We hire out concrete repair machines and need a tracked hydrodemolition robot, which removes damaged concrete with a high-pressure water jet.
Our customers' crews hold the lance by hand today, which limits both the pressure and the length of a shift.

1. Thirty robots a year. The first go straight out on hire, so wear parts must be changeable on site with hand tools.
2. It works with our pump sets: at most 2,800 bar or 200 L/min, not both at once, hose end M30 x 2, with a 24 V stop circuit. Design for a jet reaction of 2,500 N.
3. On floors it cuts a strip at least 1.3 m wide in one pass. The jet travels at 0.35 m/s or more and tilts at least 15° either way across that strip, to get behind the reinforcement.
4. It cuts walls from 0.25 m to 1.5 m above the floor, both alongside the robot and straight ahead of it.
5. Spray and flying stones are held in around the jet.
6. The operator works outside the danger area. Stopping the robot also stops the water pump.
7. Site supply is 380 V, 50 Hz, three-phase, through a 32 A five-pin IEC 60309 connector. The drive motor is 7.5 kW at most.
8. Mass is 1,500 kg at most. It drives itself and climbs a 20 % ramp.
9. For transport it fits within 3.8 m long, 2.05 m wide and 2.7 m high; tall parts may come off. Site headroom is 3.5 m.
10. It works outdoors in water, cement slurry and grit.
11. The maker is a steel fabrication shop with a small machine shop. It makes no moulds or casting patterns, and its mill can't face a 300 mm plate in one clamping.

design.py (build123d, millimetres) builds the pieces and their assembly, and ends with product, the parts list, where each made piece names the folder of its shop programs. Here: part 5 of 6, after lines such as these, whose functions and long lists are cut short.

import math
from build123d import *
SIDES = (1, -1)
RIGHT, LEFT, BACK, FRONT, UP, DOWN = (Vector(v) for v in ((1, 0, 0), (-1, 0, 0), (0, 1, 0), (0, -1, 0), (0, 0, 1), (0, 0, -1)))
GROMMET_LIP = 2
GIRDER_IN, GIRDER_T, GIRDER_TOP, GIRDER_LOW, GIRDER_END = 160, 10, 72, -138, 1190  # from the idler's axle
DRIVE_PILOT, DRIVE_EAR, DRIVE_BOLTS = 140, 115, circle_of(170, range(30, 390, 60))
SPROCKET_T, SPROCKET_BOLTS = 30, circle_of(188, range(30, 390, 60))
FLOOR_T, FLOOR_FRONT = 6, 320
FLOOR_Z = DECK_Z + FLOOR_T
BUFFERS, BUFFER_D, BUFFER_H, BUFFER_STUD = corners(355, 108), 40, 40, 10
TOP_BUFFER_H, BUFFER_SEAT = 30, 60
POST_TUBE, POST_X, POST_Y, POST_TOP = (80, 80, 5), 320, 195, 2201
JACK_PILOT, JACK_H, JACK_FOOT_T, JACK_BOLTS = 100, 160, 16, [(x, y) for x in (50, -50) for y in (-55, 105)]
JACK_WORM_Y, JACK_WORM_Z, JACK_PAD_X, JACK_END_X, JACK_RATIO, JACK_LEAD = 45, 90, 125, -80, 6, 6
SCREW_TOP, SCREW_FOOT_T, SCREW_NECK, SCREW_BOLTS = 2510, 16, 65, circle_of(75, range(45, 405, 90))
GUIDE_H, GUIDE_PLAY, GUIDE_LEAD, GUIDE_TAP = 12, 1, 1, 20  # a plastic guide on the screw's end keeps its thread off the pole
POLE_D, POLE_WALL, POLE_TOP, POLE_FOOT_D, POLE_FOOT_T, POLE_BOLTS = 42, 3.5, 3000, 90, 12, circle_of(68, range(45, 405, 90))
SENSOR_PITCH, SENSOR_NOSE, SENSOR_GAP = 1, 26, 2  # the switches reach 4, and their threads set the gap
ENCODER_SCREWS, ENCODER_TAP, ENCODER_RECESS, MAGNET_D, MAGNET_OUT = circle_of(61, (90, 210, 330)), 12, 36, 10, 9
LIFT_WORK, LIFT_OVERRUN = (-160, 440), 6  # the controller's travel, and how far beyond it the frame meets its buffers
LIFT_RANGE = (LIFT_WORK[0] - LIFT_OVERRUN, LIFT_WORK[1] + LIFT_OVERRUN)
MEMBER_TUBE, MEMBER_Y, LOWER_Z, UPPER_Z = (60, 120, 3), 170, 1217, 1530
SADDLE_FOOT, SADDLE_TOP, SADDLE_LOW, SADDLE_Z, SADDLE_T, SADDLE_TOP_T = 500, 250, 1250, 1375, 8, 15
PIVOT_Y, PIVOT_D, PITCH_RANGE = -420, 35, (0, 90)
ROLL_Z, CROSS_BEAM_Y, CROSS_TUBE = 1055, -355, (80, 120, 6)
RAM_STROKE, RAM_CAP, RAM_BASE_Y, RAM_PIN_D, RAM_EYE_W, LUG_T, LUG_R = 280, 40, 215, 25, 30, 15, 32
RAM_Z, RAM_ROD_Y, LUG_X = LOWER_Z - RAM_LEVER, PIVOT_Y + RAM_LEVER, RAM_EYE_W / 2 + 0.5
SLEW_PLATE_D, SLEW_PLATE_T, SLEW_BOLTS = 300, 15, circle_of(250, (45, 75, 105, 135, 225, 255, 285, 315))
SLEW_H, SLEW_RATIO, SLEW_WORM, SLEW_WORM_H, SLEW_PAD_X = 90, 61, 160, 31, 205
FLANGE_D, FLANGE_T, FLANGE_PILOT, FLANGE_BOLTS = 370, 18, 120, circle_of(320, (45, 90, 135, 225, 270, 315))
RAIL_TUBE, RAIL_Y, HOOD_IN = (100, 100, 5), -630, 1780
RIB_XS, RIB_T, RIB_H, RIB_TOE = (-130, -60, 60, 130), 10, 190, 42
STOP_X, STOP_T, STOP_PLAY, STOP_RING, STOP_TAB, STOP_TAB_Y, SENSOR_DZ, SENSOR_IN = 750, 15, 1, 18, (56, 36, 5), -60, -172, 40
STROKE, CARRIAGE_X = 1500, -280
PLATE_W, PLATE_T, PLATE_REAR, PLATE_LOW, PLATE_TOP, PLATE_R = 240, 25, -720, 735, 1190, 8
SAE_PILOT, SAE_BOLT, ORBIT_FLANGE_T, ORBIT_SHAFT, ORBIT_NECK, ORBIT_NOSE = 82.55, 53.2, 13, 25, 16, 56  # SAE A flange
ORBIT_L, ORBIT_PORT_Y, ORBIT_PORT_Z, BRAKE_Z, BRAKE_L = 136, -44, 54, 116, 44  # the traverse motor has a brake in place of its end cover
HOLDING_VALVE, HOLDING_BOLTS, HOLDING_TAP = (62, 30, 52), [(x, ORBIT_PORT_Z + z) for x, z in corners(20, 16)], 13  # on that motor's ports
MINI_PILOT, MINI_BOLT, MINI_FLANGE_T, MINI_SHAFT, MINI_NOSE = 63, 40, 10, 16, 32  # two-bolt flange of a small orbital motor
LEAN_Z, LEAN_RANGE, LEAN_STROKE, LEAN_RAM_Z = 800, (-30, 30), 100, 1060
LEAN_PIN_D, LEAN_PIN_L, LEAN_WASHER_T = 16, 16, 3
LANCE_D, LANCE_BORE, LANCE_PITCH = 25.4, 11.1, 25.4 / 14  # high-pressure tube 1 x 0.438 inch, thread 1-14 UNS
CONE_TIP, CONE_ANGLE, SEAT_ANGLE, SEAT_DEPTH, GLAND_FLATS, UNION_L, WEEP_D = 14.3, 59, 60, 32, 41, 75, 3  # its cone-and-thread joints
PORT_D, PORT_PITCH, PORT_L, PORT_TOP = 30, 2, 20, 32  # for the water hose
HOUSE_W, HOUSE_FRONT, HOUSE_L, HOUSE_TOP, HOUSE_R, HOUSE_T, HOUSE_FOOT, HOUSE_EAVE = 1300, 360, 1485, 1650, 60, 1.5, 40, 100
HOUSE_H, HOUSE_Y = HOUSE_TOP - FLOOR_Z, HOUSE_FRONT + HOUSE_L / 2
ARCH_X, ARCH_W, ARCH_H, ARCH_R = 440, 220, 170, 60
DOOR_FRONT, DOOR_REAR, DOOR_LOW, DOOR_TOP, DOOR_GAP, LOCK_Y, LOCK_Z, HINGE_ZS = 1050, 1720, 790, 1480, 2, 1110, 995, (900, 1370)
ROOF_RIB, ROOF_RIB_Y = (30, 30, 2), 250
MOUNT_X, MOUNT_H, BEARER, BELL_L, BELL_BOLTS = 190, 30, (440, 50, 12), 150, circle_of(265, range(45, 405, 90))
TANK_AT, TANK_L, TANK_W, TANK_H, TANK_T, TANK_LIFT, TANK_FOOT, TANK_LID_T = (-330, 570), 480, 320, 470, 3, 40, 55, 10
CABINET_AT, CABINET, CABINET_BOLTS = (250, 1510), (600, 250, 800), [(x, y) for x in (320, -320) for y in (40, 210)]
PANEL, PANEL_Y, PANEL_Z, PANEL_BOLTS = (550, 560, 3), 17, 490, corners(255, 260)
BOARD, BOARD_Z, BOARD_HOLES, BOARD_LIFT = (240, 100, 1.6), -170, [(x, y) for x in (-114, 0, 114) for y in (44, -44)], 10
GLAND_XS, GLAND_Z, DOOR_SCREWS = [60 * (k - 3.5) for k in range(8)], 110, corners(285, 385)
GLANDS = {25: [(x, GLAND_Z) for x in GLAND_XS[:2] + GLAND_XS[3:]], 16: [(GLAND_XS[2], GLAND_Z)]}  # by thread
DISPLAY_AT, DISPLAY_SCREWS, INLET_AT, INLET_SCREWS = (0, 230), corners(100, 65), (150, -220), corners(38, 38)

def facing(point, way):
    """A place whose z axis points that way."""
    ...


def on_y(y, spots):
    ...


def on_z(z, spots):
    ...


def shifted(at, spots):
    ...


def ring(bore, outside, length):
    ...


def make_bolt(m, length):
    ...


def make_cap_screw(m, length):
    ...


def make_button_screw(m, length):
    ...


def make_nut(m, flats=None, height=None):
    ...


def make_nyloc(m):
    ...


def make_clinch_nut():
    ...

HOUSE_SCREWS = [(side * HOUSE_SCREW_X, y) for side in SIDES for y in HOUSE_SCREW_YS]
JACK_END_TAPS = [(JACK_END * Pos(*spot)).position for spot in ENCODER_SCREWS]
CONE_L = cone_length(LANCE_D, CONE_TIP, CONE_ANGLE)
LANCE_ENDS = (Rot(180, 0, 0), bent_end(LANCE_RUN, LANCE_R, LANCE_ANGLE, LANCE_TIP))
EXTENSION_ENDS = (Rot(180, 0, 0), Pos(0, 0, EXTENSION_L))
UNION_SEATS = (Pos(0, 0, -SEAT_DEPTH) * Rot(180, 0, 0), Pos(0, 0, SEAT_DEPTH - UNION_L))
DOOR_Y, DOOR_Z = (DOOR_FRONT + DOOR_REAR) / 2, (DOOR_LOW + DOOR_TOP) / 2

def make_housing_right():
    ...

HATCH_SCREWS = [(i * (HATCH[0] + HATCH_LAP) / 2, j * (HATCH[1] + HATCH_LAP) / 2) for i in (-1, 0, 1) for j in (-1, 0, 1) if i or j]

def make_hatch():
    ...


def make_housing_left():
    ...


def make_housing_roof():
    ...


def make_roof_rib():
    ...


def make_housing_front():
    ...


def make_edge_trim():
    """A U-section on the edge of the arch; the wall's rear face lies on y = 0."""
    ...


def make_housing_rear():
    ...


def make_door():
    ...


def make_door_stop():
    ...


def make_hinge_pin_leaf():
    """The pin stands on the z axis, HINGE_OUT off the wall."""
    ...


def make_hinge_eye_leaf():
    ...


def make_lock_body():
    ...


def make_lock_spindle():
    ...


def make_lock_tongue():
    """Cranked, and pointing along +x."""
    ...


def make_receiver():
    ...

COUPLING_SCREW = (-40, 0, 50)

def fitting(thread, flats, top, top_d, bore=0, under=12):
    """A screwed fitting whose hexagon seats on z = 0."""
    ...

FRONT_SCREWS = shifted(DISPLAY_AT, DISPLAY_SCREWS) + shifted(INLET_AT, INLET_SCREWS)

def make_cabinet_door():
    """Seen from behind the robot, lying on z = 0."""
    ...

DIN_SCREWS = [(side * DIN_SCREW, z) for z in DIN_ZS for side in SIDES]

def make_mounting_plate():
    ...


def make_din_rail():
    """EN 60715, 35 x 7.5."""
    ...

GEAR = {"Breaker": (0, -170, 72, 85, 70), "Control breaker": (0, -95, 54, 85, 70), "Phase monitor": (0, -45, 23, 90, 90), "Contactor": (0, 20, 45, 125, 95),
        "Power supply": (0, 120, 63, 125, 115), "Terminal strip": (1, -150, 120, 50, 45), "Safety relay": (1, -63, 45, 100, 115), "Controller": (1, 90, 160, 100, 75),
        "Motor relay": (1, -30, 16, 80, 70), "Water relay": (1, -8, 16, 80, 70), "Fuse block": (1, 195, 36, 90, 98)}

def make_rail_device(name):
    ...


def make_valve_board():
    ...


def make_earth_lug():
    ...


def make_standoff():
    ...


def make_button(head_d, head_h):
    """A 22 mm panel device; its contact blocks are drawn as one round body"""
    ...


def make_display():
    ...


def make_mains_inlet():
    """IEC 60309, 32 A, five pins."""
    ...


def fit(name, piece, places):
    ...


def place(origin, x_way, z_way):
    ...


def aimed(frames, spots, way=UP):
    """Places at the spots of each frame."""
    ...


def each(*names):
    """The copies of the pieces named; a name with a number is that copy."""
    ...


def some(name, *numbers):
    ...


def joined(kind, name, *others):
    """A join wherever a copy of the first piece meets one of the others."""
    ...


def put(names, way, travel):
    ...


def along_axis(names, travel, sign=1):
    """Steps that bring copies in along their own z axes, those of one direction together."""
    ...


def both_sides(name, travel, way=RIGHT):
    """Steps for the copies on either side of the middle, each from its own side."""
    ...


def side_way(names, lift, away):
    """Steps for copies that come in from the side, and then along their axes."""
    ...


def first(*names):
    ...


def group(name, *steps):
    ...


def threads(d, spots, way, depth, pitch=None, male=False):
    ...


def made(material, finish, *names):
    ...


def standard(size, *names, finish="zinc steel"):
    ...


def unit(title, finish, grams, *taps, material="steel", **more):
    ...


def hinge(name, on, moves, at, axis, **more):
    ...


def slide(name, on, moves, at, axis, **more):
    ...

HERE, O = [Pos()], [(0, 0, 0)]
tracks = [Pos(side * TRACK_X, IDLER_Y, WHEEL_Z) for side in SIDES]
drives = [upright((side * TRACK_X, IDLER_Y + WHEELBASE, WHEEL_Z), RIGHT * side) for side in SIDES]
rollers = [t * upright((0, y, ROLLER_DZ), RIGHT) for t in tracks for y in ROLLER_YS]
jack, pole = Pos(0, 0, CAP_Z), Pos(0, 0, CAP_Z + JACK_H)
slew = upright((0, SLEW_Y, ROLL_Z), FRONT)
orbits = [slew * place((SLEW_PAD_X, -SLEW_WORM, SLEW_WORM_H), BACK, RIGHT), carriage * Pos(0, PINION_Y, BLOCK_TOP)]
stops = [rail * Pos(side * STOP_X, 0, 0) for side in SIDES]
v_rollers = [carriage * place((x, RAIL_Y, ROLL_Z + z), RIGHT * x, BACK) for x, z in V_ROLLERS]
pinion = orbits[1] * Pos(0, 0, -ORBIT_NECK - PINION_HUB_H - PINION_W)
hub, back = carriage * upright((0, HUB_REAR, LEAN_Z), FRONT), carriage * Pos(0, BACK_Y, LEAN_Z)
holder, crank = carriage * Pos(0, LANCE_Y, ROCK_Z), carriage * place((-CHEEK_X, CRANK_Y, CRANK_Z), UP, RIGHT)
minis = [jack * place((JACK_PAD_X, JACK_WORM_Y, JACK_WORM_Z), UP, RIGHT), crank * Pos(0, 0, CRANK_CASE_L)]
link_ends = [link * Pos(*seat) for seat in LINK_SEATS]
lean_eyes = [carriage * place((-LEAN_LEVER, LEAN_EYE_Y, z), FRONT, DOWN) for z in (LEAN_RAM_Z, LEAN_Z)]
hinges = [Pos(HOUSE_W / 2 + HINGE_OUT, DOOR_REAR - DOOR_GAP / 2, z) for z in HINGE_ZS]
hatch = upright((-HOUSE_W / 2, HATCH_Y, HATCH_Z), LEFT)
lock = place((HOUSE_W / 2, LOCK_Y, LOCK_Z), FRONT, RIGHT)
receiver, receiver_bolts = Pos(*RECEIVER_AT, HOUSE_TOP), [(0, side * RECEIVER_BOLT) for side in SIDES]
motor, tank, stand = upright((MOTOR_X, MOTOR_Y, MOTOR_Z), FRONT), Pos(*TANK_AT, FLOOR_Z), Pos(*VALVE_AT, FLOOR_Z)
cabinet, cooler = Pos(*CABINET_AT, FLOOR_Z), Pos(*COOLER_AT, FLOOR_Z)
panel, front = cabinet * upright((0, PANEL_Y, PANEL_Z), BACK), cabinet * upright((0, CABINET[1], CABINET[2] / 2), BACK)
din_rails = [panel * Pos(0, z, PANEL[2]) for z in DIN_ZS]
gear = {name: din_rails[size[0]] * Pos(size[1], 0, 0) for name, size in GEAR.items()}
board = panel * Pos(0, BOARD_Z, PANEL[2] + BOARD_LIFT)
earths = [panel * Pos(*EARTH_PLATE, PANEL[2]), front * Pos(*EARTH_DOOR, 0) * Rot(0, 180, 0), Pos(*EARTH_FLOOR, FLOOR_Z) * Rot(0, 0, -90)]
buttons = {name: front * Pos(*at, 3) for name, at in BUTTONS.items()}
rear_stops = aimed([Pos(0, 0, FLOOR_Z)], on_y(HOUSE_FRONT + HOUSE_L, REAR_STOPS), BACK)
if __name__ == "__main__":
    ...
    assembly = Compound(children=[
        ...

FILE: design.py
        *fit("Gland", fitting(25, 30, 20, 27, 17, 8), aimed([cabinet], on_y(0, GLANDS[25]), FRONT)),  # Gland
        *fit("Small gland", fitting(16, 20, 14, 18, 6, 8), aimed([cabinet], on_y(0, GLANDS[16]), FRONT)),  # Small gland
        *fit("Mounting plate", make_mounting_plate(), [panel]),  # Mounting plate
        *fit("Panel bolt", make_cap_screw(8, 12), aimed([panel], on_z(PANEL[2], PANEL_BOLTS))),  # Panel bolt
        *fit("DIN rail", make_din_rail(), din_rails),  # DIN rail
        *fit("DIN screw", make_button_screw(5, 12), aimed([panel], on_z(PANEL[2] + 1, DIN_SCREWS))),  # DIN screw
        *fit("DIN nut", make_nyloc(5), aimed([panel], on_z(0, DIN_SCREWS), DOWN)),  # DIN nut
        *fit("Breaker", make_rail_device("Breaker"), [gear["Breaker"]]),  # Breaker
        *fit("Control breaker", make_rail_device("Control breaker"), [gear["Control breaker"]]),  # Control breaker
        *fit("Phase monitor", make_rail_device("Phase monitor"), [gear["Phase monitor"]]),  # Phase monitor
        *fit("Contactor", make_rail_device("Contactor"), [gear["Contactor"]]),  # Contactor
        *fit("Power supply", make_rail_device("Power supply"), [gear["Power supply"]]),  # Power supply
        *fit("Terminal strip", make_rail_device("Terminal strip"), [gear["Terminal strip"]]),  # Terminal strip
        *fit("Safety relay", make_rail_device("Safety relay"), [gear["Safety relay"]]),  # Safety relay
        *fit("Controller", make_rail_device("Controller"), [gear["Controller"]]),  # Controller
        *fit("Motor relay", make_rail_device("Motor relay"), [gear["Motor relay"]]),  # Motor relay
        *fit("Water relay", make_rail_device("Water relay"), [gear["Water relay"]]),  # Water relay
        *fit("Fuse block", make_rail_device("Fuse block"), [gear["Fuse block"]]),  # Fuse block
        *fit("Earth stud", make_bolt(6, 16), [e * facing((0, 0, -t), DOWN) for e, t in zip(earths, (PANEL[2], 3, FLOOR_T))]),  # Earth stud
        *fit("Earth washer", ring(6.4, 11, 0.7), earths),  # Earth washer
        *fit("Earth lug", make_earth_lug(), [e * Pos(0, 0, 0.7) for e in earths]),  # Earth lug
        *fit("Earth nut", make_nut(6), [e * Pos(0, 0, 1.7) for e in earths]),  # Earth nut
        *fit("Standoff", make_standoff(), aimed([board], on_z(-BOARD_LIFT, BOARD_HOLES))),  # Standoff
        *fit("Valve board", make_valve_board(), [board]),  # Valve board
        *fit("Board screw", make_cap_screw(3, 6), aimed([board], on_z(BOARD[2], BOARD_HOLES))),  # Board screw
        *fit("Cabinet door", make_cabinet_door(), [front]),  # Cabinet door
        *fit("Cabinet screw", make_button_screw(6, 10), aimed([front], on_z(3, DOOR_SCREWS))),  # Cabinet screw
        *fit("Stop button", make_button(40, 36), [buttons["Stop button"], *rear_stops]),  # Stop button
        *fit("Key switch", make_button(24, 20), [buttons["Key switch"]]),  # Key switch
        *fit("Main switch", make_button(60, 30), [buttons["Main switch"]]),  # Main switch
        *fit("Pump socket", make_button(26, 18), [buttons["Pump socket"]]),  # Pump socket
        *fit("Start button", make_button(26, 14), [buttons["Start button"]]),  # Start button
        *fit("Ring nut", make_nut(22, 27, 5), aimed(buttons.values(), [(0, 0, -3)], DOWN) + aimed([lock, *rear_stops], [(0, 0, -HOUSE_T)], DOWN)),  # Ring nut
        *fit("Display", make_display(), [front * Pos(*DISPLAY_AT, 3)]),  # Display
        *fit("Mains inlet", make_mains_inlet(), [front * Pos(*INLET_AT, 3)]),  # Mains inlet
        *fit("Front screw", make_button_screw(5, 20), aimed([front], on_z(11, FRONT_SCREWS))),  # Front screw
        *fit("Front nut", make_nyloc(5), aimed([front], on_z(0, FRONT_SCREWS), DOWN)),  # Front nut
        *fit("Housing right", make_housing_right(), [Pos(HOUSE_W / 2, HOUSE_Y, FLOOR_Z)]),  # Housing right
        *fit("Housing left", make_housing_left(), [Pos(-HOUSE_W / 2, HOUSE_Y, FLOOR_Z) * Rot(0, 0, 180)]),  # Housing left
        *fit("Housing roof", make_housing_roof(), [Pos(0, HOUSE_Y, HOUSE_TOP - HOUSE_T)]),  # Housing roof
        *fit("Roof rib", make_roof_rib(), [Pos(0, HOUSE_Y + side * ROOF_RIB_Y, HOUSE_TOP - HOUSE_T - ROOF_RIB[1] / 2) for side in SIDES]),  # Roof rib
        *fit("Housing front", make_housing_front(), [Pos(0, HOUSE_FRONT + HOUSE_T, FLOOR_Z)]),  # Housing front
        *fit("Edge trim", make_edge_trim(), [Pos(ARCH_X, HOUSE_FRONT + HOUSE_T, FLOOR_Z)]),  # Edge trim
        *fit("Housing rear", make_housing_rear(), [Pos(0, HOUSE_FRONT + HOUSE_L, FLOOR_Z)]),  # Housing rear
        *fit("Housing bolt", make_bolt(6, 8), aimed(HERE, on_z(FLOOR_Z + HOUSE_T, HOUSE_SCREWS))),  # Housing bolt
        *fit("Clinch nut", make_clinch_nut(), aimed([hatch], on_z(-HOUSE_T, HATCH_SCREWS), DOWN)),  # Clinch nut
        *fit("Hatch", make_hatch(), [hatch]),  # Hatch
        *fit("Hatch screw", make_button_screw(6, 8), aimed([hatch], on_z(HOUSE_T, HATCH_SCREWS))),  # Hatch screw
        *fit("Door stop", make_door_stop(), [place((HOUSE_W / 2 - HOUSE_T, DOOR_FRONT, DOOR_Z + 130), BACK, LEFT)]),  # Door stop
        *fit("Door", make_door(), [Pos(HOUSE_W / 2, DOOR_Y, DOOR_Z)]),  # Door
        *fit("Hinge pin leaf", make_hinge_pin_leaf(), hinges),  # Hinge pin leaf
        *fit("Hinge eye leaf", make_hinge_eye_leaf(), hinges),  # Hinge eye leaf
        *fit("Lock body", make_lock_body(), [lock]),  # Lock body
        *fit("Lock spindle", make_lock_spindle(), [lock]),  # Lock spindle
        *fit("Lock tongue", make_lock_tongue(), [lock]),  # Lock tongue
        *fit("Lock screw", make_button_screw(5, 8), aimed([lock], [(0, 0, -21)], DOWN)),  # Lock screw
        *fit("Receiver", make_receiver(), [receiver]),  # Receiver
        *fit("Receiver screw", make_button_screw(6, 14), aimed([receiver], on_z(4, receiver_bolts))),  # Receiver screw
        *fit("Receiver nut", make_nyloc(6), aimed([receiver], on_z(-HOUSE_T, receiver_bolts), DOWN)),  # Receiver nut
    ])

    RED, BLACK, WHITE, BRIGHT, ALLOY = "#d0102c paint", "#161616 paint", "#ecebe6 paint", "stainless steel", "aluminium"
    S235, S355, INOX, INOX_316, ALU = "mild steel S235", "structural steel S355", "stainless steel 304", "stainless steel 316", "aluminium 6061-T6"
    IDLER_UNIT, ROLLER_UNIT = "front idler 344 with yoke, recoil spring and grease cylinder", "sealed track roller 120, with axle"
    TRAVEL = "hydraulic travel motor with planetary gearbox 36:1, spring brake, counterbalance valve and two-channel pulse sensor, 2000 Nm"
    JACK = "worm screw jack 25 kN, gearbox 6:1, travelling lead screw Tr30x6 with spiral spring cover"
    SLEW = "enclosed slewing drive, 9 inch, worm reducer 61:1, IP66"
    ROLL = "orbital hydraulic motor 80 cm3, 150 Nm, SAE A flange, with rear shaft"
    TRAVERSE = "orbital hydraulic motor 50 cm3, 100 Nm, SAE A flange, with spring-applied multi-disc brake 100 Nm, released at 20 bar"
    MINI, SHAFT_TAP = "orbital hydraulic motor 12.5 cm3, 16 Nm", threads(8, [(0, 0, -ORBIT_NOSE)], UP, 20)
    END_TAPS = threads(4, on_z(ORBIT_L, ENCODER_SCREWS), DOWN, ENCODER_TAP)
    TUBING = "1 x 0.438 inch, cold-worked and autofrettaged, coned and threaded 1-14 UNS LH, rated 2965 bar, proof-tested"
    tube_threads = lambda ends, male: [t for end in ends for t in threads(LANCE_D, [(end * Pos(0, 0, -CONE_L)).position], -Plane(end).z_dir, SEAT_DEPTH - CONE_L + 3 * male, LANCE_PITCH, male)]
    PITCH_RAM, LEAN_RAM = f"hydraulic cylinder 50/28 x {RAM_STROKE}, 160 bar, with load-holding valve and position transducer 24 V, CAN", "hydraulic cylinder 32/16 x 100, 160 bar"

    MOTOR, PUMP = "induction motor IEC 132M B35, 380 V 7.5 kW, 1450 rpm", "gear pump 16 cm3, 160 bar, SAE A"
    V_TAPERS, V_RACES = "sealed double-row tapered roller bearing 25 x 52 x 37 (wheel hub unit), C0 45 kN or more", "bearing steel 100Cr6"
    CRANK_BALLS, RACES = "stainless double-row ball bearing 3206-2RS", "stainless steel 420"
    ENCLOSURE, HINGE, LOCK = "steel enclosure 600 x 800 x 250, IP66", "weld-on aluminium hinge 60, with stainless pin", "quarter-turn cam lock 22"
    pieces = {
        **made(S355, BLACK, "Axle tube", "Inner track plate", "Outer track plate", "Bulkhead", "Track lid", "Drive gusset", "Leg", "Runner"),
        **made(S235, BLACK, "Runner cap", "Deck front tube", "Deck mast tube", "Crush tube", "Deck cross tube", "Deck rear tube", "Deck rail", "Deck cap", "Floor", "Boom", "Tube foot",
               "Motor bearer", "Tank shell", "Tank front", "Tank end", "Drain end", "Tank boss", "Tank rim", "Tank lid", "Valve stand"),
        **made(S235, RED, "Pedestal channel", "Pedestal end", "Pedestal rib", "Limit tab", "Pole cap", "Clamp block", "Side tube cap", "Cover bar", "Striker", "Buffer seat"),
        **made(S355, RED, "Mast base", "Post", "Post plug", "Head plate", "Head tube", "Head rib", "Head end", "Boom hanger", "Sleeve", "Cross member", "Side member", "Bridge", "Saddle side", "Saddle top",
               "Outrigger", "Side tube", "Pivot boss", "Ram lug", "Cross beam", "Swing plate", "Slew plate", "Rod lug", "Flange", "Rail rib", "Rail", "Rail plug"),
        **made(INOX, BRIGHT, "Mast cap", "Pole", "Pole foot", "Clamp plate", "Sleeve cover", "Rack", "Hood arm", "Hood panel", "Skirt strip", "Lip strip", "End strip", "Stop collar", "Stop tab",
               "Pad shim", "Block shim", "Arm shim", "Lean spacer", "Guard post", "Crank guard", "Guard rim"),
        **made(S355, "zinc steel", "Carriage plate"),
        **made(ALU, ALLOY, "Pinion block", "Lean hub", "Cradle back", "Right cheek", "Left cheek", "Lance holder", "Lance clamp", "Link"),
        **made(ALU, "black anodised aluminium", "Crank case"),
        **made("alloy steel 42CrMo4", RED, "Pivot pin"), **made("alloy steel 42CrMo4", "zinc steel", "Ram pin", "Roller stud", "Lean shaft", "Lean post", "Crank", "Eccentric", "Crank spacer", "Link post"),
        **made("alloy steel 42CrMo4", "nickel", "V roller"),
        **made("steel C45", "zinc steel", "Pinion"),
        **made("acetal (POM)", "white plastic", "Slide pad", "Screw guide"),
        **made("rubber", "#4a4a4c rubber", "Skirt", "End skirt", "Slot lip"), **made("rubber NBR", "black rubber", "Tank gasket"),
        **made("aluminium 5754-H111", WHITE, "Housing right", "Housing left", "Housing roof", "Housing front", "Housing rear", "Hatch", "Door", "Door stop"), **made(ALU, WHITE, "Roof rib"),
        **made("galvanised steel DX51D", "zinc steel", "Mounting plate"),
        **made("FR4", "green plastic", "Valve board"),
        "Track": unit("rubber track 250 x 72 x 55, with steel cords and cores", "black rubber", 68000, material="rubber"),
        "Idler": unit(IDLER_UNIT, BLACK, 15000), "Idler yoke": unit(IDLER_UNIT, BLACK, 6500), "Adjuster": unit(IDLER_UNIT, BLACK, 8000, threads(16, O, UP, 30)),
        "Roller axle": unit(ROLLER_UNIT, BLACK, 1600, *(threads(16, [way * GIRDER_IN / 2], -way, 30) for way in (UP, DOWN))), "Track roller": unit(ROLLER_UNIT, BLACK, 4600),
        "Travel motor": unit(TRAVEL, BLACK, 15000, threads(12, on_z(-GIRDER_IN / 2, DRIVE_BOLTS), UP, 20)),
        "Travel hub": unit(TRAVEL, BLACK, 11000, threads(12, on_z(-SPROCKET_T / 2, SPROCKET_BOLTS), DOWN, 20)),
        "Sprocket": unit("track sprocket, 16 teeth, pitch 72", BLACK, 11000),
        "Jack": unit(JACK, "#9fbf9a paint", 9000, threads(8, on_z(JACK_H, POLE_BOLTS), DOWN, 16), threads(8, [(JACK_PAD_X, JACK_WORM_Y, JACK_WORM_Z + s * MINI_BOLT) for s in SIDES], LEFT, 20),
                     threads(4, JACK_END_TAPS, RIGHT, ENCODER_TAP)),
        "Jack wheel": unit(JACK, "bronze", 1100, material="bronze"), "Jack worm": unit(JACK, "steel", 650), "Jack screw": unit(JACK, "steel", 7100, threads(8, [(0, 0, SCREW_TOP - SADDLE_Z)], DOWN, GUIDE_TAP)),
        "Screw cover": unit(JACK, "blackened steel", 900, material="spring steel"),
        "Mini motor": unit(MINI, BLACK, 1700), "Mini shaft": unit(MINI, "steel", 300),
        "Roll motor": unit(ROLL, RED, 5100, END_TAPS), "Roll shaft": unit(ROLL, "steel", 900, SHAFT_TAP),
        "Traverse motor": unit(TRAVERSE, "#2c2e30 paint", 6200, threads(8, on_y(ORBIT_PORT_Y, HOLDING_BOLTS), BACK, HOLDING_TAP)), "Traverse shaft": unit(TRAVERSE, "steel", 900, SHAFT_TAP),
        "Holding valve": unit("double load-holding (counterbalance) valve with brake release shuttle, flanged for orbital motors, 40 L/min, 210 bar", "zinc steel", 750),
        "Slew housing": unit(SLEW, RED, 26000, threads(16, on_z(0, SLEW_BOLTS), UP, 22), threads(12, [(SLEW_PAD_X, s * SAE_BOLT - SLEW_WORM, SLEW_WORM_H) for s in SIDES], LEFT, 22)),
        "Slew ring": unit(SLEW, RED, 20000, threads(16, on_z(SLEW_H, FLANGE_BOLTS), DOWN, 24)), "Slew worm": unit(SLEW, "steel", 2900),
        "Pitch barrel": unit(PITCH_RAM, RED, 3800), "Pitch rod": unit(PITCH_RAM, "chrome", 2700),
        "Lean barrel": unit(LEAN_RAM, BRIGHT, 1000), "Lean rod": unit(LEAN_RAM, "chrome", 500),
        "Clamp half": unit("hose clamp DIN 3015-2, 42, half", "#1f9a6c plastic", 40, material="PP"), "Clamp cover": unit("cover plate DIN 3015-2, size 5", "zinc steel", 150),
        "Pivot bush": unit("flanged bronze bush 35 x 44 x 50, with graphite plugs", "bronze", 270, material="bronze"),
        "Trunnion bush": unit("flanged bronze bush 16 x 22 x 16, with graphite plugs", "bronze", 30, material="bronze"),
        "V bearing inner": unit(V_TAPERS, "steel", 120, material=V_RACES), "V bearing outer": unit(V_TAPERS, "steel", 240, material=V_RACES),
        "Crank bearing inner": unit(CRANK_BALLS, BRIGHT, 110, material=RACES), "Crank bearing outer": unit(CRANK_BALLS, BRIGHT, 180, material=RACES),
        **standard("BEARING 6205", "Lean bearing inner", "Lean bearing outer", finish=BRIGHT),  # these and the link's are stainless, with two rubber seals
        **standard("BEARING 6000", "Link bearing inner", "Link bearing outer", finish=BRIGHT),
        "Circlip": unit("stainless internal circlip DIN 472 52 x 2", BRIGHT, 10, material="stainless spring steel 301", flexible=True),
        "Crank circlip": unit("stainless external circlip DIN 471 30 x 1.5", BRIGHT, 4, material="stainless spring steel 301", flexible=True),
        "Pivot shim": unit("shim ring DIN 988 35 x 45 x 2", "zinc steel", 10), "Rod washer": unit("hardened washer DIN 6916 13 x 24 x 3", "zinc steel", 7),
        "End washer": unit("washer DIN 6340 10.5 x 32 x 3", "zinc steel", 17), "V washer": unit("washer DIN 6340 13 x 35 x 5", "zinc steel", 32),
        "Pinion washer": unit("shaft end washer 8.4 x 34 x 3", "zinc steel", 20),
        **{name: unit(f"shoulder screw ISO 7379 16 x {length} M12", "zinc steel", 80, threads(12, O, DOWN, 18, male=True)) for name, length in (("Trunnion", 20), ("Rod pin", LEAN_PIN_L))},
        "Stud screw": unit("countersunk screw ISO 10642 M16 x 45, 10.9, black zinc flake", "blackened steel", 80, threads(16, [(0, 0, -9)], DOWN, 36, male=True)),
        "Mount nut": unit("weld nut DIN 929 M10", BLACK, 9, threads(10, O, UP, 8)),
        **{name: unit(f"polyurethane rubber buffer {BUFFER_D} x {height}, 90 Shore A, 10 kN, M10", "black rubber", 2 * height, threads(10, O, DOWN, BUFFER_STUD, male=True))
           for name, height in (("Buffer", BUFFER_H), ("Top buffer", TOP_BUFFER_H))},
        "Hose clip": unit("rubber-lined clip DIN 3016, 34 x 20", "blackened steel", 35),
        "Encoder": unit("bearingless absolute multi-turn encoder 76, 24 V, CAN, IP69K", "#2c2e30 paint", 210, material="aluminium"),
        "Magnet screw": unit("encoder magnet in a hexagon screw M10 x 20", BRIGHT, 22, threads(10, O, DOWN, 20, male=True), material=INOX),
        "Pinion screw": unit("encoder magnet in a hexagon screw M8 x 20", BRIGHT, 24, threads(8, O, DOWN, 20, male=True), material=INOX),
        "Sensor": unit("inductive proximity switch M12, 4 mm on all metals, 24 V, IP68", BRIGHT, 40, threads(12, [(0, 0, 24)], DOWN, 50, SENSOR_PITCH, True)),
        "Grommet": unit("grommet 12 for a hole of 20", "black rubber", 2, material="rubber"), "Rib grommet": unit("grommet 6 for a hole of 14", "black rubber", 2, material="rubber"),
        "Floor grommet": unit("grommet 96 for a hole of 110", "black rubber", 35, material="rubber"), "Edge trim": unit("clip-on edge trim with steel core", "black rubber", 35, material="rubber"),
        "Junction": unit("hydraulic junction block, 6 ways", "zinc steel", 750),
        "Lance": unit("bent high-pressure lance " + TUBING, BRIGHT, 1430, tube_threads(LANCE_ENDS, True), material=INOX_316),
        "Lance extension": unit("straight high-pressure lance " + TUBING, BRIGHT, 1430, tube_threads(EXTENSION_ENDS, True), material=INOX_316),
        "Lance coupling": unit("cone-and-thread coupling for 1 inch tube, 2965 bar", BRIGHT, 620, tube_threads(UNION_SEATS, False), material=INOX_316),
        "Nozzle": unit("nozzle holder for 1 inch cone-and-thread tube, with ceramic nozzle 2.9, 2965 bar", BRIGHT, 460, tube_threads(HERE, False), material=INOX_316),
        "Water coupling": unit("hose adapter from 1 inch cone-and-thread tube to M30 x 2, 2965 bar", BRIGHT, 470, tube_threads(HERE, False),
                               threads(PORT_D, [(0, 0, PORT_TOP)], DOWN, PORT_L, PORT_PITCH), material=INOX_316),
        "Motor mount": unit("anti-vibration mount 50 x 30, M10", "black rubber", 140, threads(10, O, DOWN, 20, male=True), threads(10, [(0, 0, MOUNT_H)], DOWN, 12)),
        "Motor stator": unit(MOTOR, "#3b5f8f paint", 52000, material="cast iron"), "Motor rotor": unit(MOTOR, "steel", 19000),
        "Coupling": unit("jaw coupling 38/16, with keyways", ALLOY, 1400, threads(8, [COUPLING_SCREW], RIGHT, 21), material="aluminium"),
        "Bell housing": unit("bell housing 300, SAE A", ALLOY, 3600, threads(10, [(0, s * SAE_BOLT, BELL_L) for s in SIDES], DOWN, 18), material="aluminium"),
        "Pump": unit(PUMP, ALLOY, 3200, material="aluminium"), "Pump shaft": unit(PUMP, "steel", 500),
        # The tank's fittings, the filter and the glands come with seals under their shoulders, which are left out
        "Suction fitting": unit("hose fitting M24 x 2, 25", "zinc steel", 130, threads(24, O, DOWN, 14, 2, True)),
        "Strainer": unit("suction strainer M24 x 2, 125 micron, 40 L/min", BRIGHT, 150, threads(24, O, DOWN, 12, 2, True), material=INOX),
        "Drain plug": unit("magnetic drain plug M24 x 2", "zinc steel", 110, threads(24, O, DOWN, 14, 2, True)),
        "Filler cap": unit("filler breather M24 x 2", "black plastic", 90, threads(24, O, DOWN, 12, 2, True), material="PA6"),
        "Level switch": unit("oil level and temperature switch M20 x 1.5, 24 V", "brass", 180, threads(20, O, DOWN, 10, 1.5, True), material="brass"),
        "Filter": unit("tank-top return filter, 10 micron, with clogging switch", ALLOY, 1300, material="aluminium"),
        "Valve bank": unit("sectional valve bank, 8 spools, 24 V 12 W coils, with load-sensing bypass inlet, relief valve, port reliefs, flow controls and gauge", "#30343a paint", 30000, material="cast iron"),
        "Cooler": unit("oil cooler with fan 24 V 80 W", "#30343a paint", 11000, material="aluminium"),
        "Cooler seal": unit("self-adhesive EPDM foam strip 12 x 12", "black rubber", 30, material="foam"),
        "Cabinet": unit(ENCLOSURE, "light grey paint", 17000, threads(8, on_y(PANEL_Y, shifted((0, PANEL_Z), PANEL_BOLTS)), FRONT, 12),
                        threads(6, on_y(CABINET[1], shifted((0, CABINET[2] / 2), DOOR_SCREWS)), FRONT, 8), *(threads(thread, on_y(0, spots), BACK, 8, 1.5) for thread, spots in GLANDS.items())),
        "Cabinet door": unit("cover of the enclosure 600 x 800, with gasket", "light grey paint", 7500),
        "Gland": unit("cable gland M25 x 1.5", "black plastic", 20, threads(25, O, DOWN, 8, 1.5, True), material="PA6"),
        "Small gland": unit("cable gland M16 x 1.5", "black plastic", 9, threads(16, O, DOWN, 8, 1.5, True), material="PA6"),
        "DIN rail": unit("top-hat rail EN 60715 35 x 7.5", "zinc steel", 170),
        **{name: unit(title + ", with rail clip", "light grey plastic", grams, material="PA6") for name, title, grams in (
            ("Breaker", "circuit breaker with residual-current trip, 400 V D25 A 30 mA", 480), ("Control breaker", "circuit breaker, three poles, 400 V C2 A", 350),
            ("Phase monitor", "phase monitor relay 400 V", 130),
            ("Contactor", "contactor 400 V 25 A, 24 V coil, with overload relay 12 to 18 A", 620), ("Power supply", "power supply 400 V to 24 V 10 A", 1000),
            ("Terminal strip", "terminal strip, 20 ways, with earth terminals", 250), ("Safety relay", "two-channel safety relay 24 V, monitored reset, 3 contacts 8 A and a signal contact", 300),
            ("Controller", "programmable controller 24 V, 16 inputs, 18 outputs, CAN", 520), ("Fuse block", "electronic circuit breaker 24 V, channels of 2, 2, 4 and 5 A", 160),
            ("Motor relay", "interface relay 24 V, contact 6 A", 60), ("Water relay", "interface relay 24 V, contact 6 A", 60))},
        "Earth washer": unit("serrated lock washer DIN 6798 6.4", "zinc steel", 0.4), "Earth lug": unit("ring lug M6 for 6 mm2 earth wire", "tinned copper", 2, material="copper"),
        "Standoff": unit("hexagon standoff M3 x 10", "brass", 2, threads(3, O, DOWN, 6, male=True), threads(3, [(0, 0, BOARD_LIFT)], DOWN, 7), material="brass"),
        **{name: unit(title, finish, 90, threads(22, O, DOWN, 14, 1, True), material="PA6") for name, title, finish in (
            ("Stop button", "emergency stop button 22, two break contacts", "red plastic"), ("Key switch", "key switch 22, 24 V, with reset position", "black plastic"),
            ("Start button", "push button 22, 24 V, one make contact", "green plastic"),
            ("Main switch", "rotary isolator 22, three poles, 400 V 32 A", "yellow plastic"), ("Pump socket", "panel socket 22, 24 V, for the stop circuit of the water pump", "black plastic"))},
        "Ring nut": unit("ring nut M22 x 1", "zinc steel", 10, threads(22, O, UP, 5, 1)),
        "Display": unit("7 inch display 24 V, CAN", "black plastic", 700, material="PC"), "Mains inlet": unit("mains power inlet IEC 60309, 400 V 32 A, five pins", "red plastic", 260, material="PA6"),
        "Receiver": unit("radio receiver 24 V, CAN, with two stop contacts, IP67, paired with a hand transmitter with two joysticks and a stop button", "black plastic", 400, material="PA6"),
        "Hinge pin leaf": unit(HINGE, WHITE, 20, material="aluminium"), "Hinge eye leaf": unit(HINGE, WHITE, 12, material="aluminium"),
        "Lock body": unit(LOCK, "chrome", 45, threads(22, O, DOWN, 18, 1, True)), "Lock spindle": unit(LOCK, "chrome", 22, threads(5, [(0, 0, -20.9)], UP, 10)),
        "Lock tongue": unit("cam tongue 75 for a quarter-turn lock", "zinc steel", 35),
        # Screws in tapped holes are set with medium thread locker, which the names of the standards don't say
        **standard("ISO4035 M12x1", "Sensor nut"), **standard("ISO4032 M8", "Stop nut"), **standard("ISO4032 M6", "Earth nut"), **standard("ISO7089 M12", "Bell washer"),
        **standard("ISO2338 5x20", "Dowel", finish=BRIGHT), **standard("ISO4762 M4x30", "Encoder screw", finish=BRIGHT), **standard("ISO4762 M6x14", "Rack screw", finish=BRIGHT),
        **standard("ISO7040 M10", "Foot nut", "Base nut", "Motor nut"), **standard("ISO7040 M12", "Bell nut"), **standard("ISO7040 M8", "Valve nut"), **standard("ISO7040 M6", "Receiver nut", "Skirt nut", "Clip nut"),
        **standard("ISO7040 M5", "DIN nut", "Front nut"), **standard("CLINCH M6", "Clinch nut"),
        **standard("ISO10642 M8x25", "Shaft screw", "Guide screw"), **standard("ISO10642 M8x30", "Cheek bolt"), **standard("ISO10642 M10x25", "Pole screw"), **standard("ISO10642 M10x50", "Block screw"),
        **standard("ISO4017 M6x8", "Housing bolt"), **standard("ISO4017 M6x10", "Unit bolt"), **standard("ISO4017 M6x16", "End strip screw", "Earth stud"),
        **standard("ISO4017 M6x20", "Lid bolt"), **standard("ISO4017 M8x30", "Stop screw"), **standard("ISO4017 M10x20", "End screw"),
        **standard("ISO4017 M10x22", "Mount bolt"), **standard("ISO4017 M10x35", "Base bolt"), **standard("ISO4017 M10x40", "Motor bolt"),
        **standard("ISO4017 M10x100", "Foot bolt"), **standard("ISO4017 M16x30", "Head bolt"), **standard("ISO4017 M16x35", "Roller bolt", "Slew bolt"),
        **standard("ISO4017 M16x40", "Adjuster bolt", "Flange bolt"), **standard("ISO4026 M6x8", "Pole set screw"), **standard("ISO4026 M8x20", "Coupling screw"),
        **standard("ISO4762 M3x6", "Board screw"), **standard("ISO4762 M5x16", "Pad screw"),
        **standard("ISO4762 M6x25", "Eccentric bolt"), **standard("ISO4762 M6x40", "Junction screw"), **standard("ISO4762 M6x60", "Guard screw"),
        **standard("ISO4762 M8x12", "Panel bolt"), **standard("ISO4762 M8x40", "Holding valve bolt"), **standard("ISO4017 M12x25", "V screw"),
        **standard("ISO4762 M8x20", "Tube foot bolt", "Filter bolt"), **standard("ISO4762 M8x25", "Lift motor bolt", "Hub bolt", "Pole foot bolt"), **standard("ISO4762 M8x25", "Pivot bolt", finish=RED),
        **standard("ISO4762 M8x30", "Valve bolt"), **standard("ISO4762 M8x45", "Lance screw"), **standard("ISO4762 M8x65", "Rock motor bolt"), **standard("ISO4762 M8x70", "Block bolt"),
        **standard("ISO4762 M10x25", "Arm bolt", finish=BLACK), **standard("ISO4762 M10x30", "Saddle bolt", "Pump bolt", "Crank pin"),
        **standard("ISO4762 M10x50", "Barrel bolt"), **standard("ISO4762 M10x65", "Link pin"), **standard("ISO4762 M10x80", "Clamp bolt"),
        **standard("ISO4762 M12x30", "Drive bolt", "Sprocket bolt", "Jack bolt", "Orbit bolt"), **standard("ISO4762 M12x50", "Bell bolt"),
        **standard("ISO7380 M5x8", "Lock screw"), **standard("ISO7380 M5x12", "DIN screw"), **standard("ISO7380 M5x20", "Front screw"), **standard("ISO7380 M6x8", "Hatch screw"),
        **standard("ISO7380 M6x10", "Cabinet screw"), **standard("ISO7380 M6x12", "Cover screw"), **standard("ISO7380 M6x14", "Lip screw", "Receiver screw", "Clip screw"), **standard("ISO7380 M6x20", "Skirt screw"),
    }
    pieces["Stop tab"]["threads"] = threads(12, [(SENSOR_IN, 0, 0)], UP, STOP_TAB[2], SENSOR_PITCH)

    track_rollers, v_wheels = range(1, len(rollers) + 1), range(1, len(v_rollers) + 1)
    TRACK_SIDES = {1: "right", 2: "left"}  # as seen from the front
    encoder = lambda k: [f"Encoder-{k}", *some("Encoder screw", *range(3 * k - 2, 3 * k + 1))]
    bodies = {
        "chassis": each("Axle tube"),
        **{f"{side} sprocket": [f"Travel hub-{k}", f"Sprocket-{k}", *some("Sprocket bolt", *range(6 * k - 5, 6 * k + 1))] for k, side in TRACK_SIDES.items()},
        **{f"{side} idler": [f"Idler-{k}"] for k, side in TRACK_SIDES.items()},
        **{f"track roller {k}": [f"Track roller-{k}"] for k in track_rollers},
        "pump rotor": each("Motor rotor", "Coupling", "Coupling screw", "Pump shaft"),
        "jack wheel": each("Jack wheel"), "jack worm": each("Jack worm", "Mini shaft-1"),
        "lift frame": each("Sleeve", "Cross member", "Side member", "Bridge", "Saddle side", "Saddle top", "Outrigger", "Side tube", "Side tube cap", "Pivot boss", "Pivot bush", "Ram lug",
                           "Cover bar", "Striker", "Slide pad", "Pad shim", "Pad screw", "Sleeve cover", "Cover screw", "Jack screw", "Screw guide", "Guide screw", "Saddle bolt", "Ram pin-1", "End washer-1", "End screw-1"),
        "pitch barrel": each("Pitch barrel"), "pitch rod": each("Pitch rod"),
        "cradle": each("Cross beam", "Grommet", "Swing plate", "Slew plate", "Rod lug", "Pivot pin", "Pivot shim", "Pivot bolt", "Ram pin-2", "End washer-2", "End screw-2", "Slew housing", "Slew bolt",
                       "Roll motor-1", *some("Orbit bolt", 1, 2), *encoder(2)),
        "slew worm": each("Slew worm", "Roll shaft-1"),
        "beam": each("Rail", "Slew ring", "Flange", "Flange bolt", "Rail rib", "Rib grommet", "Rail plug", "Rack", "Rack screw", "Arm shim", "Hood arm", "Arm bolt", "Hood panel", "Skirt", "Skirt strip", "Skirt screw", "Skirt nut", "Slot lip",
                     "Lip strip", "Lip screw", "End skirt", "End strip", "End strip screw"),
        **{f"{side} stop": [f"Stop collar-{k}", f"Stop tab-{k}", *some("Stop screw", 2 * k - 1, 2 * k), *some("Stop nut", 2 * k - 1, 2 * k), f"Sensor-{k + 2}", f"Sensor nut-{k + 2}"]
           for k, side in TRACK_SIDES.items()},
        "carriage": each("Carriage plate", "Roller stud", "Stud screw", "V bearing inner", "V washer", "V screw", "Pinion block", "Block shim", "Block bolt", "Traverse motor-1", *some("Orbit bolt", 3, 4),
                         "Lean hub", "Hub bolt", "Lean bearing outer", "Lean post", "End washer-4", "Barrel bolt", "Holding valve", "Holding valve bolt", *encoder(3), *encoder(4)),
        **{f"V roller {k}": [f"V roller-{k}", f"V bearing outer-{k}", f"Circlip-{k}"] for k in v_wheels},
        "pinion": each("Pinion", "Traverse shaft-1", "Pinion washer", "Pinion screw"),
        "lean barrel": each("Lean barrel"), "lean rod": each("Lean rod"),
        "lance head": each("Cradle back", "Lean shaft", "Lean bearing inner", "Lean spacer", "End washer-3", "Magnet screw", "Shaft screw", "Right cheek", "Left cheek", "Cheek bolt", "Dowel",
                           "Trunnion bush", "Crank case", "Crank bearing outer", "Mini motor-2", "Rock motor bolt", "Guard post", "Crank guard", "Guard rim", "Guard screw", "Junction",
                           "Junction screw", "Rod washer", "Rod pin"),
        "crank": each("Crank", "Crank circlip", "Crank bearing inner", "Mini shaft-2", "Eccentric", "Eccentric bolt", "Crank spacer", "Link bearing inner-1", "Crank pin"),
        "link": each("Link", "Link bearing outer"),
        "lance": each("Lance holder", "Trunnion", "Link post", "Link bearing inner-2", "Link pin", "Lance", "Lance clamp", "Lance screw", "Lance coupling", "Lance extension", "Nozzle", "Water coupling"),
        "door": each("Door", "Hinge eye leaf", "Lock body", "Ring nut-6"), "lock": each("Lock spindle", "Lock tongue", "Lock screw"),
    }

    deck_tubes = ("Deck front tube", "Deck mast tube", "Deck cross tube", "Deck rear tube")
    joins = [  # MAG fillet welds on the frames, TIG on stainless steel and thin sheet, 309L filler where stainless steel meets plain steel, 5356 filler on the housing's aluminium
        *joined("weld", "Inner track plate", "Axle tube", "Bulkhead", "Track lid"), *joined("weld", "Outer track plate", "Bulkhead", "Track lid"),
        *joined("weld", "Drive gusset", "Axle tube", "Inner track plate"), *joined("weld", "Leg", "Axle tube", "Runner"), *joined("weld", "Runner", "Runner cap", *deck_tubes), *joined("weld", "Deck rail", *deck_tubes, "Floor"),
        *joined("weld", "Crush tube", "Deck front tube", "Deck mast tube"), *joined("weld", "Deck cap", "Deck front tube", "Deck rear tube"), *joined("weld", "Floor", "Deck cross tube", "Deck rear tube", "Mount nut"),
        *joined("weld", "Pedestal channel", "Pedestal end", "Pedestal rib"), *joined("weld", "Post", "Mast base", "Post plug"), ["Limit tab-1", "Mast base-1", "weld"],
        *joined("weld", "Head plate", "Head tube", "Head rib", "Head end"), *joined("weld", "Head tube", "Head rib", "Boom hanger", "Limit tab-2"),
        *joined("weld", "Buffer seat", "Head tube", "Head rib"), ["Pole-1", "Pole foot-1", "weld"], *joined("weld", "Boom", "Tube foot", "Clamp plate-2"), ["Deck rear tube-1", "Clamp plate-4", "weld"],
        *joined("weld", "Sleeve", "Cross member", "Side member", "Cover bar", "Outrigger"), *joined("weld", "Side member", "Bridge", "Outrigger", "Striker"),
        *joined("weld", "Saddle side", "Bridge", "Saddle top"), *joined("weld", "Side tube", "Outrigger", "Side tube cap", "Pivot boss"), *joined("weld", "Ram lug", "Bridge", "Cross member"),
        *joined("weld", "Cross beam", "Swing plate", "Slew plate", "Rod lug"), *joined("weld", "Rail rib", "Flange", "Rail"), *joined("weld", "Rail", "Rail plug"),
        *joined("weld", "Hood arm", "Hood panel"), *joined("weld", "Stop collar", "Stop tab"), ["Crank guard-1", "Guard rim-1", "weld"],
        *(seam for end in ("Tank end", "Drain end") for seam in joined("weld", end, "Tank shell", "Tank front", "Tank boss", "Tank rim")),
        *joined("weld", "Tank shell", "Tank front", "Tank rim"), ["Tank front-1", "Tank rim-1", "weld"],
        *joined("weld", "Housing roof", "Housing right", "Housing left", "Housing front", "Housing rear", "Roof rib"),
        *joined("weld", "Housing right", "Housing front", "Housing rear", "Door stop", "Hinge pin leaf"), *joined("weld", "Housing left", "Housing front", "Housing rear"),
        *joined("weld", "Door", "Hinge eye leaf"), ["Cooler seal-1", "Housing rear-1", "glue"],
        *joined("press", "Pivot bush", "Pivot boss"), *joined("press", "Trunnion bush", "Right cheek", "Left cheek"), *joined("press", "V roller", "V bearing outer"),
        *joined("press", "Lean hub", "Lean bearing outer"), ["Crank case-1", "Crank bearing outer-1", "press"], ["Crank-1", "Crank bearing inner-1", "press"],
        *joined("press", "Link", "Link bearing outer"), *joined("press", "Clinch nut", "Housing left"), *joined("snap", "V roller", "Circlip"), ["Crank-1", "Crank circlip-1", "snap"],
        *joined("press", "Dowel", "Right cheek", "Left cheek"), ["Lance-1", "Lance clamp-1", "clamp"],
        *joined("clamp", "DIN rail", *GEAR), ["Edge trim-1", "Housing front-1", "clamp"],  # these hold by spring clips of their own
    ]

    stop_out, stop_in = HOOD_IN / 2 - STOP_X - STOP_T / 2, STOP_X - STOP_T / 2
    stop_ends = {"right": stop_in - RIB_XS[-1] - RIB_T / 2 - GROMMET_LIP, "left": stop_in + CARRIAGE_X - PLATE_W / 2}
    crank_pin, holder_pin = (end.position for end in link_ends)
    # The controller knows every axis from its encoder, and keeps these limits; it stops the jet if one is passed, or if the sweep stalls.
    #   Lean and traverse: the jet stays inside the end skirts (sweep_limit), so the lean is eased off toward the ends: 30 degrees up to 482 from the middle, 25 up to 554, 9 at 750.
    #   A stop switch sees the carriage 40 before its collar, and starts the 35 in which it slows down; with the collars at the rail's ends the sweep is 1,500.
    #   Pitch past 30 degrees keeps the beam level and the lift under WALL_LIFT, so that the head passes below the boom.
    #   Roll waits until the pitch is 0, and keeps the lift at roll_lift or higher; from 75 degrees the lift follows roll_lift, and the rail's end passes below the boom. It ends at 90 each way.
    #   For soffits and the top of a wall the boom is unbolted at its flange and this is keyed in at the display: pitch then has the whole lift, and at full lift the beam rolls 180 each way.
    # Behind these limits, buffers stop the lift and stall it on its port reliefs, and the cylinders' own ends stop pitch and lean.
    joints = [
        *[hinge(f"{side} track", "chassis", f"{side} sprocket", drives[k - 1].position, RIGHT) for k, side in TRACK_SIDES.items()],
        *[hinge(f"{side} idler", "chassis", f"{side} idler", tracks[k - 1].position, RIGHT) for k, side in TRACK_SIDES.items()],
        *[hinge(f"track roller {k}", "chassis", f"track roller {k}", rollers[k - 1].position, RIGHT) for k in track_rollers],  # the track turns them
        hinge("pump", "chassis", "pump rotor", motor.position, FRONT),
        slide("lift", "chassis", "lift frame", (0, 0, SADDLE_Z), UP, range=LIFT_RANGE),
        hinge("jack wheel", "chassis", "jack wheel", jack.position, UP), hinge("jack worm", "chassis", "jack worm", minis[0].position, RIGHT),
        hinge("pitch", "lift frame", "cradle", (0, PIVOT_Y, LOWER_Z), LEFT, range=PITCH_RANGE),
        hinge("pitch barrel", "lift frame", "pitch barrel", (0, RAM_BASE_Y, RAM_Z), RIGHT), slide("pitch rod", "pitch barrel", "pitch rod", (0, 0, RAM_Z), FRONT),
        hinge("beam roll", "cradle", "beam", slew.position, FRONT, range=(-180, 180), after={"lift": LIFT_WORK[1]}),
        hinge("slew worm", "cradle", "slew worm", orbits[0].position, RIGHT),
        *[slide(f"{side} stop", "beam", f"{side} stop", stops[k - 1].position, RIGHT * SIDES[k - 1], range=(-stop_ends[side], stop_out), holds_by=[f"Stop screw-{2 * k}", "Rail-1"])
          for k, side in TRACK_SIDES.items()],
        slide("traverse", "beam", "carriage", (CARRIAGE_X, RAIL_Y, ROLL_Z), RIGHT, range=(-STROKE / 2 - CARRIAGE_X, STROKE / 2 - CARRIAGE_X), after={"right stop": stop_out, "left stop": stop_out}),
        *[hinge(f"V roller {k}", "carriage", f"V roller {k}", v_rollers[k - 1].position, BACK) for k in v_wheels],
        hinge("pinion", "carriage", "pinion", pinion.position, UP),
        hinge("lean", "carriage", "lance head", hub.position, FRONT, range=LEAN_RANGE),
        hinge("lean barrel", "carriage", "lean barrel", lean_eyes[0].position, FRONT), slide("lean rod", "lean barrel", "lean rod", lean_eyes[1].position, DOWN),
        hinge("rocking", "lance head", "crank", crank.position, RIGHT), hinge("link", "crank", "link", crank_pin, RIGHT), hinge("lance", "lance head", "lance", holder.position, RIGHT),
        hinge("door", "chassis", "door", hinges[0].position, UP, range=(0, 180), after={"lock": 90}, holds_by=["Lock tongue-1", "Housing right-1"]),
        hinge("lock", "door", "lock", lock.position, RIGHT, holds_by=["Lock tongue-1", "Housing right-1"]),  # stops inside the lock keep it to a quarter turn
    ]

    outward = lambda p: RIGHT * math.copysign(60, p.X) if abs(p.X) > POST_X else BACK * math.copysign(60, p.Y)
    earthing = ("washer", "lug", "nut")
    with_encoder = lambda k: [*along_axis(encoder(k)[0], 30), *along_axis(encoder(k)[1:], 45)]
    order = [
        first("Axle tube"), *both_sides("Inner track plate", 60), put("Drive gusset", BACK, 450), put("Bulkhead", UP, 150), *both_sides("Outer track plate", 60), put("Track lid", UP, 60), put("Leg", UP, 60),
        put("Runner", UP, 60), *along_axis("Runner cap", 40), put(deck_tubes, UP, 60), put("Crush tube", UP, 100), *both_sides("Deck rail", 80), *along_axis("Deck cap", 40), put("Clamp plate-4", BACK, 40),
        group("floor", first("Floor"), put("Mount nut", DOWN, 30)), put("@floor", UP, 60),
        put("Floor grommet", UP, 30), *along_axis("Earth stud-3", 40), *[put(f"Earth {name}-3", UP, 30) for name in earthing],
        *[put([f"Idler-{k}", f"Idler yoke-{k}", f"Adjuster-{k}"], FRONT, 950) for k in TRACK_SIDES], *along_axis("Adjuster bolt", 60),
        *[put([f"Roller axle-{k}", f"Track roller-{k}"], DOWN, 120) for k in track_rollers], *along_axis("Roller bolt", 60),
        *[put([f"Travel motor-{k}", f"Travel hub-{k}"], RIGHT * SIDES[k - 1], 450) for k in TRACK_SIDES], *along_axis("Drive bolt", 170),
        *along_axis("Sprocket", 260), *along_axis("Sprocket bolt", 150),
        *[{"put": [track], "in_place": "wound"} for track in each("Track")],  # an endless track is levered over the slackened idler
        group("pedestal", first("Pedestal channel-1"), *both_sides("Pedestal end", 80), put("Pedestal channel-2", BACK, 80), *both_sides("Pedestal rib", 80, BACK)),
        put("@pedestal", UP, 60), *along_axis("Foot bolt", 120), *side_way("Foot nut", UP * 25, outward),
        group("mast", first("Mast base"), put("Post", UP, 40), put("Post plug", UP, 40), put("Limit tab-1", UP, 40)),
        put("@mast", UP, 60), *along_axis("Base bolt", 50), *side_way("Base nut", DOWN * 25, outward), put("Buffer", UP, 30),
        group("lift frame", first("Bridge"), *both_sides("Saddle side", 40, BACK), put("Saddle top", UP, 40), put("Side member-1", RIGHT, 40), put("Side member-2", LEFT, 40),
              *both_sides("Sleeve", 60, BACK), put("Cross member-1", DOWN, 150), put("Cross member-2", DOWN, 150), put(some("Cross member", 3, 4), UP, 150), put(some("Side member", 3, 4), UP, 150),
              put(["Ram lug", "Striker"], DOWN, 60), *both_sides("Cover bar", 40, BACK), *both_sides("Outrigger", 40), *both_sides("Side tube", 40), *along_axis("Side tube cap", 40),
              *along_axis("Pivot boss", 100), *along_axis("Pivot bush", 80),
              *[put(each(name)[k::4], way, 110) for name in ("Pad shim", "Slide pad") for k, way in enumerate((UP, UP, DOWN, DOWN))], *along_axis("Pad screw", 30)),
        put("@lift frame", UP, 1250), *both_sides("Sleeve cover", 200, BACK), *along_axis("Cover screw", 25),
        group("mast head", first("Head plate"), put("Head rib", DOWN, 40), put("Head tube", DOWN, 150), put("Head end", DOWN, 150), put("Boom hanger", DOWN, 150),
              put("Limit tab-2", DOWN, 150), put("Buffer seat", DOWN, 40), put("Top buffer", DOWN, 30)),
        put("@mast head", UP, 400), put("Mast cap", UP, 200), *along_axis("Head bolt", 50), *along_axis("Hose clip-3", 30), *along_axis("Clip screw-3", 30),
        *side_way("Clip nut-3", FRONT * 15, lambda p: DOWN * 100),
        put(["Jack", "Jack wheel", "Jack worm", "Jack screw", "Screw cover"], UP, 900), *along_axis("Jack bolt", 180), *side_way("Saddle bolt", UP * 40, lambda p: BACK * math.copysign(600, p.Y)),
        put(["Mini motor-1", "Mini shaft-1"], RIGHT, 60), *along_axis("Lift motor bolt", 130), *with_encoder(1),
        put("Screw guide", UP, 30), *along_axis("Guide screw", 40),
        group("pole", first("Pole foot"), put("Pole", UP, 40)), put("@pole", UP, 200), *along_axis("Pole foot bolt", 100), put("Pole cap", UP, 120), *along_axis("Pole set screw", 20),
        group("boom", first("Tube foot"), put("Boom", FRONT, 40), *along_axis("Clamp plate-2", 40)), put("@boom", FRONT, 100), *side_way("Tube foot bolt", FRONT * 30, lambda p: RIGHT * math.copysign(100, p.X)),
        put("Clamp block", UP, 40), put(some("Clamp plate", 1, 3), UP, 40), *along_axis(["Block screw", "Pole screw"], 70),
        *along_axis(some("Clamp half", 1, 2, 3, 4), 40), *along_axis(some("Clamp half", 5, 6, 7, 8), 40, -1), *along_axis("Clamp cover", 40), *along_axis("Clamp bolt", 100),
        *along_axis(some("Sensor", 1, 2), 60), *along_axis(some("Sensor nut", 1, 2, 5, 6), 40),
        group("cradle", first("Cross beam"), *both_sides("Swing plate", 40), put("Slew plate", FRONT, 40), put("Rod lug", BACK, 40), *along_axis("Grommet", 40),
              put(["Slew housing", "Slew ring", "Slew worm"], FRONT, 60), *along_axis("Slew bolt", 110), put(["Roll motor-1", "Roll shaft-1"], RIGHT, 90), *along_axis(some("Orbit bolt", 1, 2), 200),
              *with_encoder(2)),
        put("@cradle", FRONT, 300), put("Pivot shim", UP, 120), *along_axis("Pivot pin", 90), *along_axis("Pivot bolt", 40),
        {"put": each("Pitch barrel", "Pitch rod"), "path": [list(DOWN * 120), list(RIGHT * 120)]}, *along_axis("Ram pin", 80),
        *along_axis(some("End washer", 1, 2), 30), *along_axis(some("End screw", 1, 2), 40),
        group("rail", first("Flange"), put("Rail rib", FRONT, 40), put("Rail", FRONT, 80), *along_axis("Rail plug", 40), put("Rack", FRONT, 40), *along_axis("Rack screw", 40),
              {"put": each("Rib grommet"), "path": [list(RIGHT * 25), list(UP * 220)]}),
        put("@rail", FRONT, 60), *along_axis("Flange bolt", 220),
        *[group(f"V roller {k}", first(f"V roller-{k}"), put([f"V bearing inner-{k}", f"V bearing outer-{k}"], BACK, 50), put(f"Circlip-{k}", BACK, 30)) for k in v_wheels],
        group("carriage", first("Carriage plate"), put("Roller stud", BACK, 30), *along_axis("Stud screw", 50), *[put(f"@V roller {k}", BACK, 60) for k in v_wheels],
              *along_axis("V washer", 30), *along_axis("V screw", 40), put("Lean hub", FRONT, 60), *along_axis("Hub bolt", 40),
              put(["Lean bearing inner-1", "Lean bearing outer-1"], BACK, 40), put("Lean spacer", FRONT, 60), put(["Lean bearing inner-2", "Lean bearing outer-2"], FRONT, 40)),
        put("@carriage", LEFT, 800),
        group("traverse drive", first("Traverse motor-1", "Traverse shaft-1"), put("Pinion", DOWN, 60), *along_axis("Pinion washer", 30), *along_axis("Pinion screw", 40),
              put("Pinion block", DOWN, 100), *along_axis(some("Orbit bolt", 3, 4), 200), *with_encoder(3)),

        put("Block shim", FRONT, 40), put("@traverse drive", FRONT, 120), *along_axis("Block bolt", 100),
        group("crank", first("Crank case"), put(["Crank bearing inner", "Crank bearing outer"], LEFT, 50), put("Crank", LEFT, 60), put("Crank circlip", RIGHT, 40)),
        group("link", first("Link"), *[put([f"Link bearing inner-{k}", f"Link bearing outer-{k}"], RIGHT * SIDES[k - 1], 30) for k in (1, 2)]),
        group("guard", first("Crank guard"), put("Guard rim", RIGHT, 30)),
        group("right cheek", first("Right cheek"), put(some("Dowel", 1, 2), BACK, 30)),
        group("left cheek", first("Left cheek"), put(some("Dowel", 3, 4), BACK, 30), put(some("Dowel", 5, 6), RIGHT, 30)),
        group("lance head", first("Cradle back"), put("Lean shaft", BACK, 30), *along_axis("Shaft screw", 40), put("@right cheek", FRONT, 30), put("@left cheek", FRONT, 30), *along_axis("Cheek bolt", 100),
              *along_axis("Trunnion bush", 25), put("Lance holder", DOWN, 200), *along_axis("Trunnion", 60), {"put": ["@crank"], "path": [list(RIGHT * 30), list(FRONT * 130)]},
              put(["Mini motor-2", "Mini shaft-2"], RIGHT, 80), *along_axis("Rock motor bolt", 130), put("Eccentric", LEFT, 30), *along_axis("Eccentric bolt", 40),
              put(["Crank spacer", "Link post"], LEFT, 60), put("@link", LEFT, 40), *along_axis(["Crank pin", "Link pin"], 80), put("Guard post", LEFT, 40), put("@guard", LEFT, 70),
              *along_axis("Guard screw", 70), put("Junction", UP, 40), *along_axis("Junction screw", 60), *along_axis("Rod washer", 30), put(["Lean barrel", "Lean rod"], BACK, 60), *along_axis("Rod pin", 50)),
        put("Lean post", FRONT, 40), put("@lance head", FRONT, 120), *along_axis(some("End washer", 3, 4), 30), *along_axis("Magnet screw", 40), *with_encoder(4), *along_axis("Barrel bolt", 70),
        *[step for k, side in TRACK_SIDES.items() for step in (
            group(f"{side} stop", first(f"Stop collar-{k}"), put(f"Stop tab-{k}", LEFT * SIDES[k - 1], 30), put(f"Sensor-{k + 2}", BACK, 60), put(f"Sensor nut-{k + 2}", BACK, 50)),
            put(f"@{side} stop", RIGHT * SIDES[k - 1], 220))], *along_axis("Stop nut", 30), *along_axis("Stop screw", 40),
        group("hood", first("Hood arm-1"), put("Hood panel", LEFT, 40), put("Hood arm-2", LEFT, 40),
              *along_axis("Skirt", 40), *along_axis("Skirt strip", 40), *along_axis("Skirt screw", 30), *along_axis("Skirt nut", 20), *along_axis("End skirt", 40),
              *along_axis("End strip", 40), *along_axis("End strip screw", 30)),
        put("@hood", FRONT, 600), put("Arm shim", UP, 130), *along_axis("Arm bolt", 40),
        group("lower lance", first("Lance extension"), put("Lance coupling", UP, 50), put("Nozzle", DOWN, 50)),
        {"put": ["@lower lance"], "path": [list(DOWN * 20), list(RIGHT * 300), list(UP * 450)]}, put("Lance", UP, 200), put("Lance clamp", FRONT, 40), *along_axis("Lance screw", 60),
        put("Holding valve", FRONT, 30), *along_axis("Holding valve bolt", 50), *along_axis("Water coupling", 50), *along_axis("Slot lip", 25, -1), *along_axis("Lip strip", 25, -1), *along_axis("Lip screw", 30),
        group("tank", first("Tank shell"), put("Tank front", UP, 40), put("Tank end", RIGHT, 40), put("Drain end", LEFT, 40), *along_axis("Tank boss", 30), put("Tank rim", UP, 40),
              *side_way("Strainer", LEFT * 40, lambda p: UP * TANK_H), put("Tank gasket", UP, 30), put("Tank lid", UP, 40), *along_axis("Lid bolt", 40),
              *along_axis(["Suction fitting", "Drain plug", "Filler cap"], 40), put(["Level switch", "Filter"], UP, 230), *along_axis("Filter bolt", 80)),
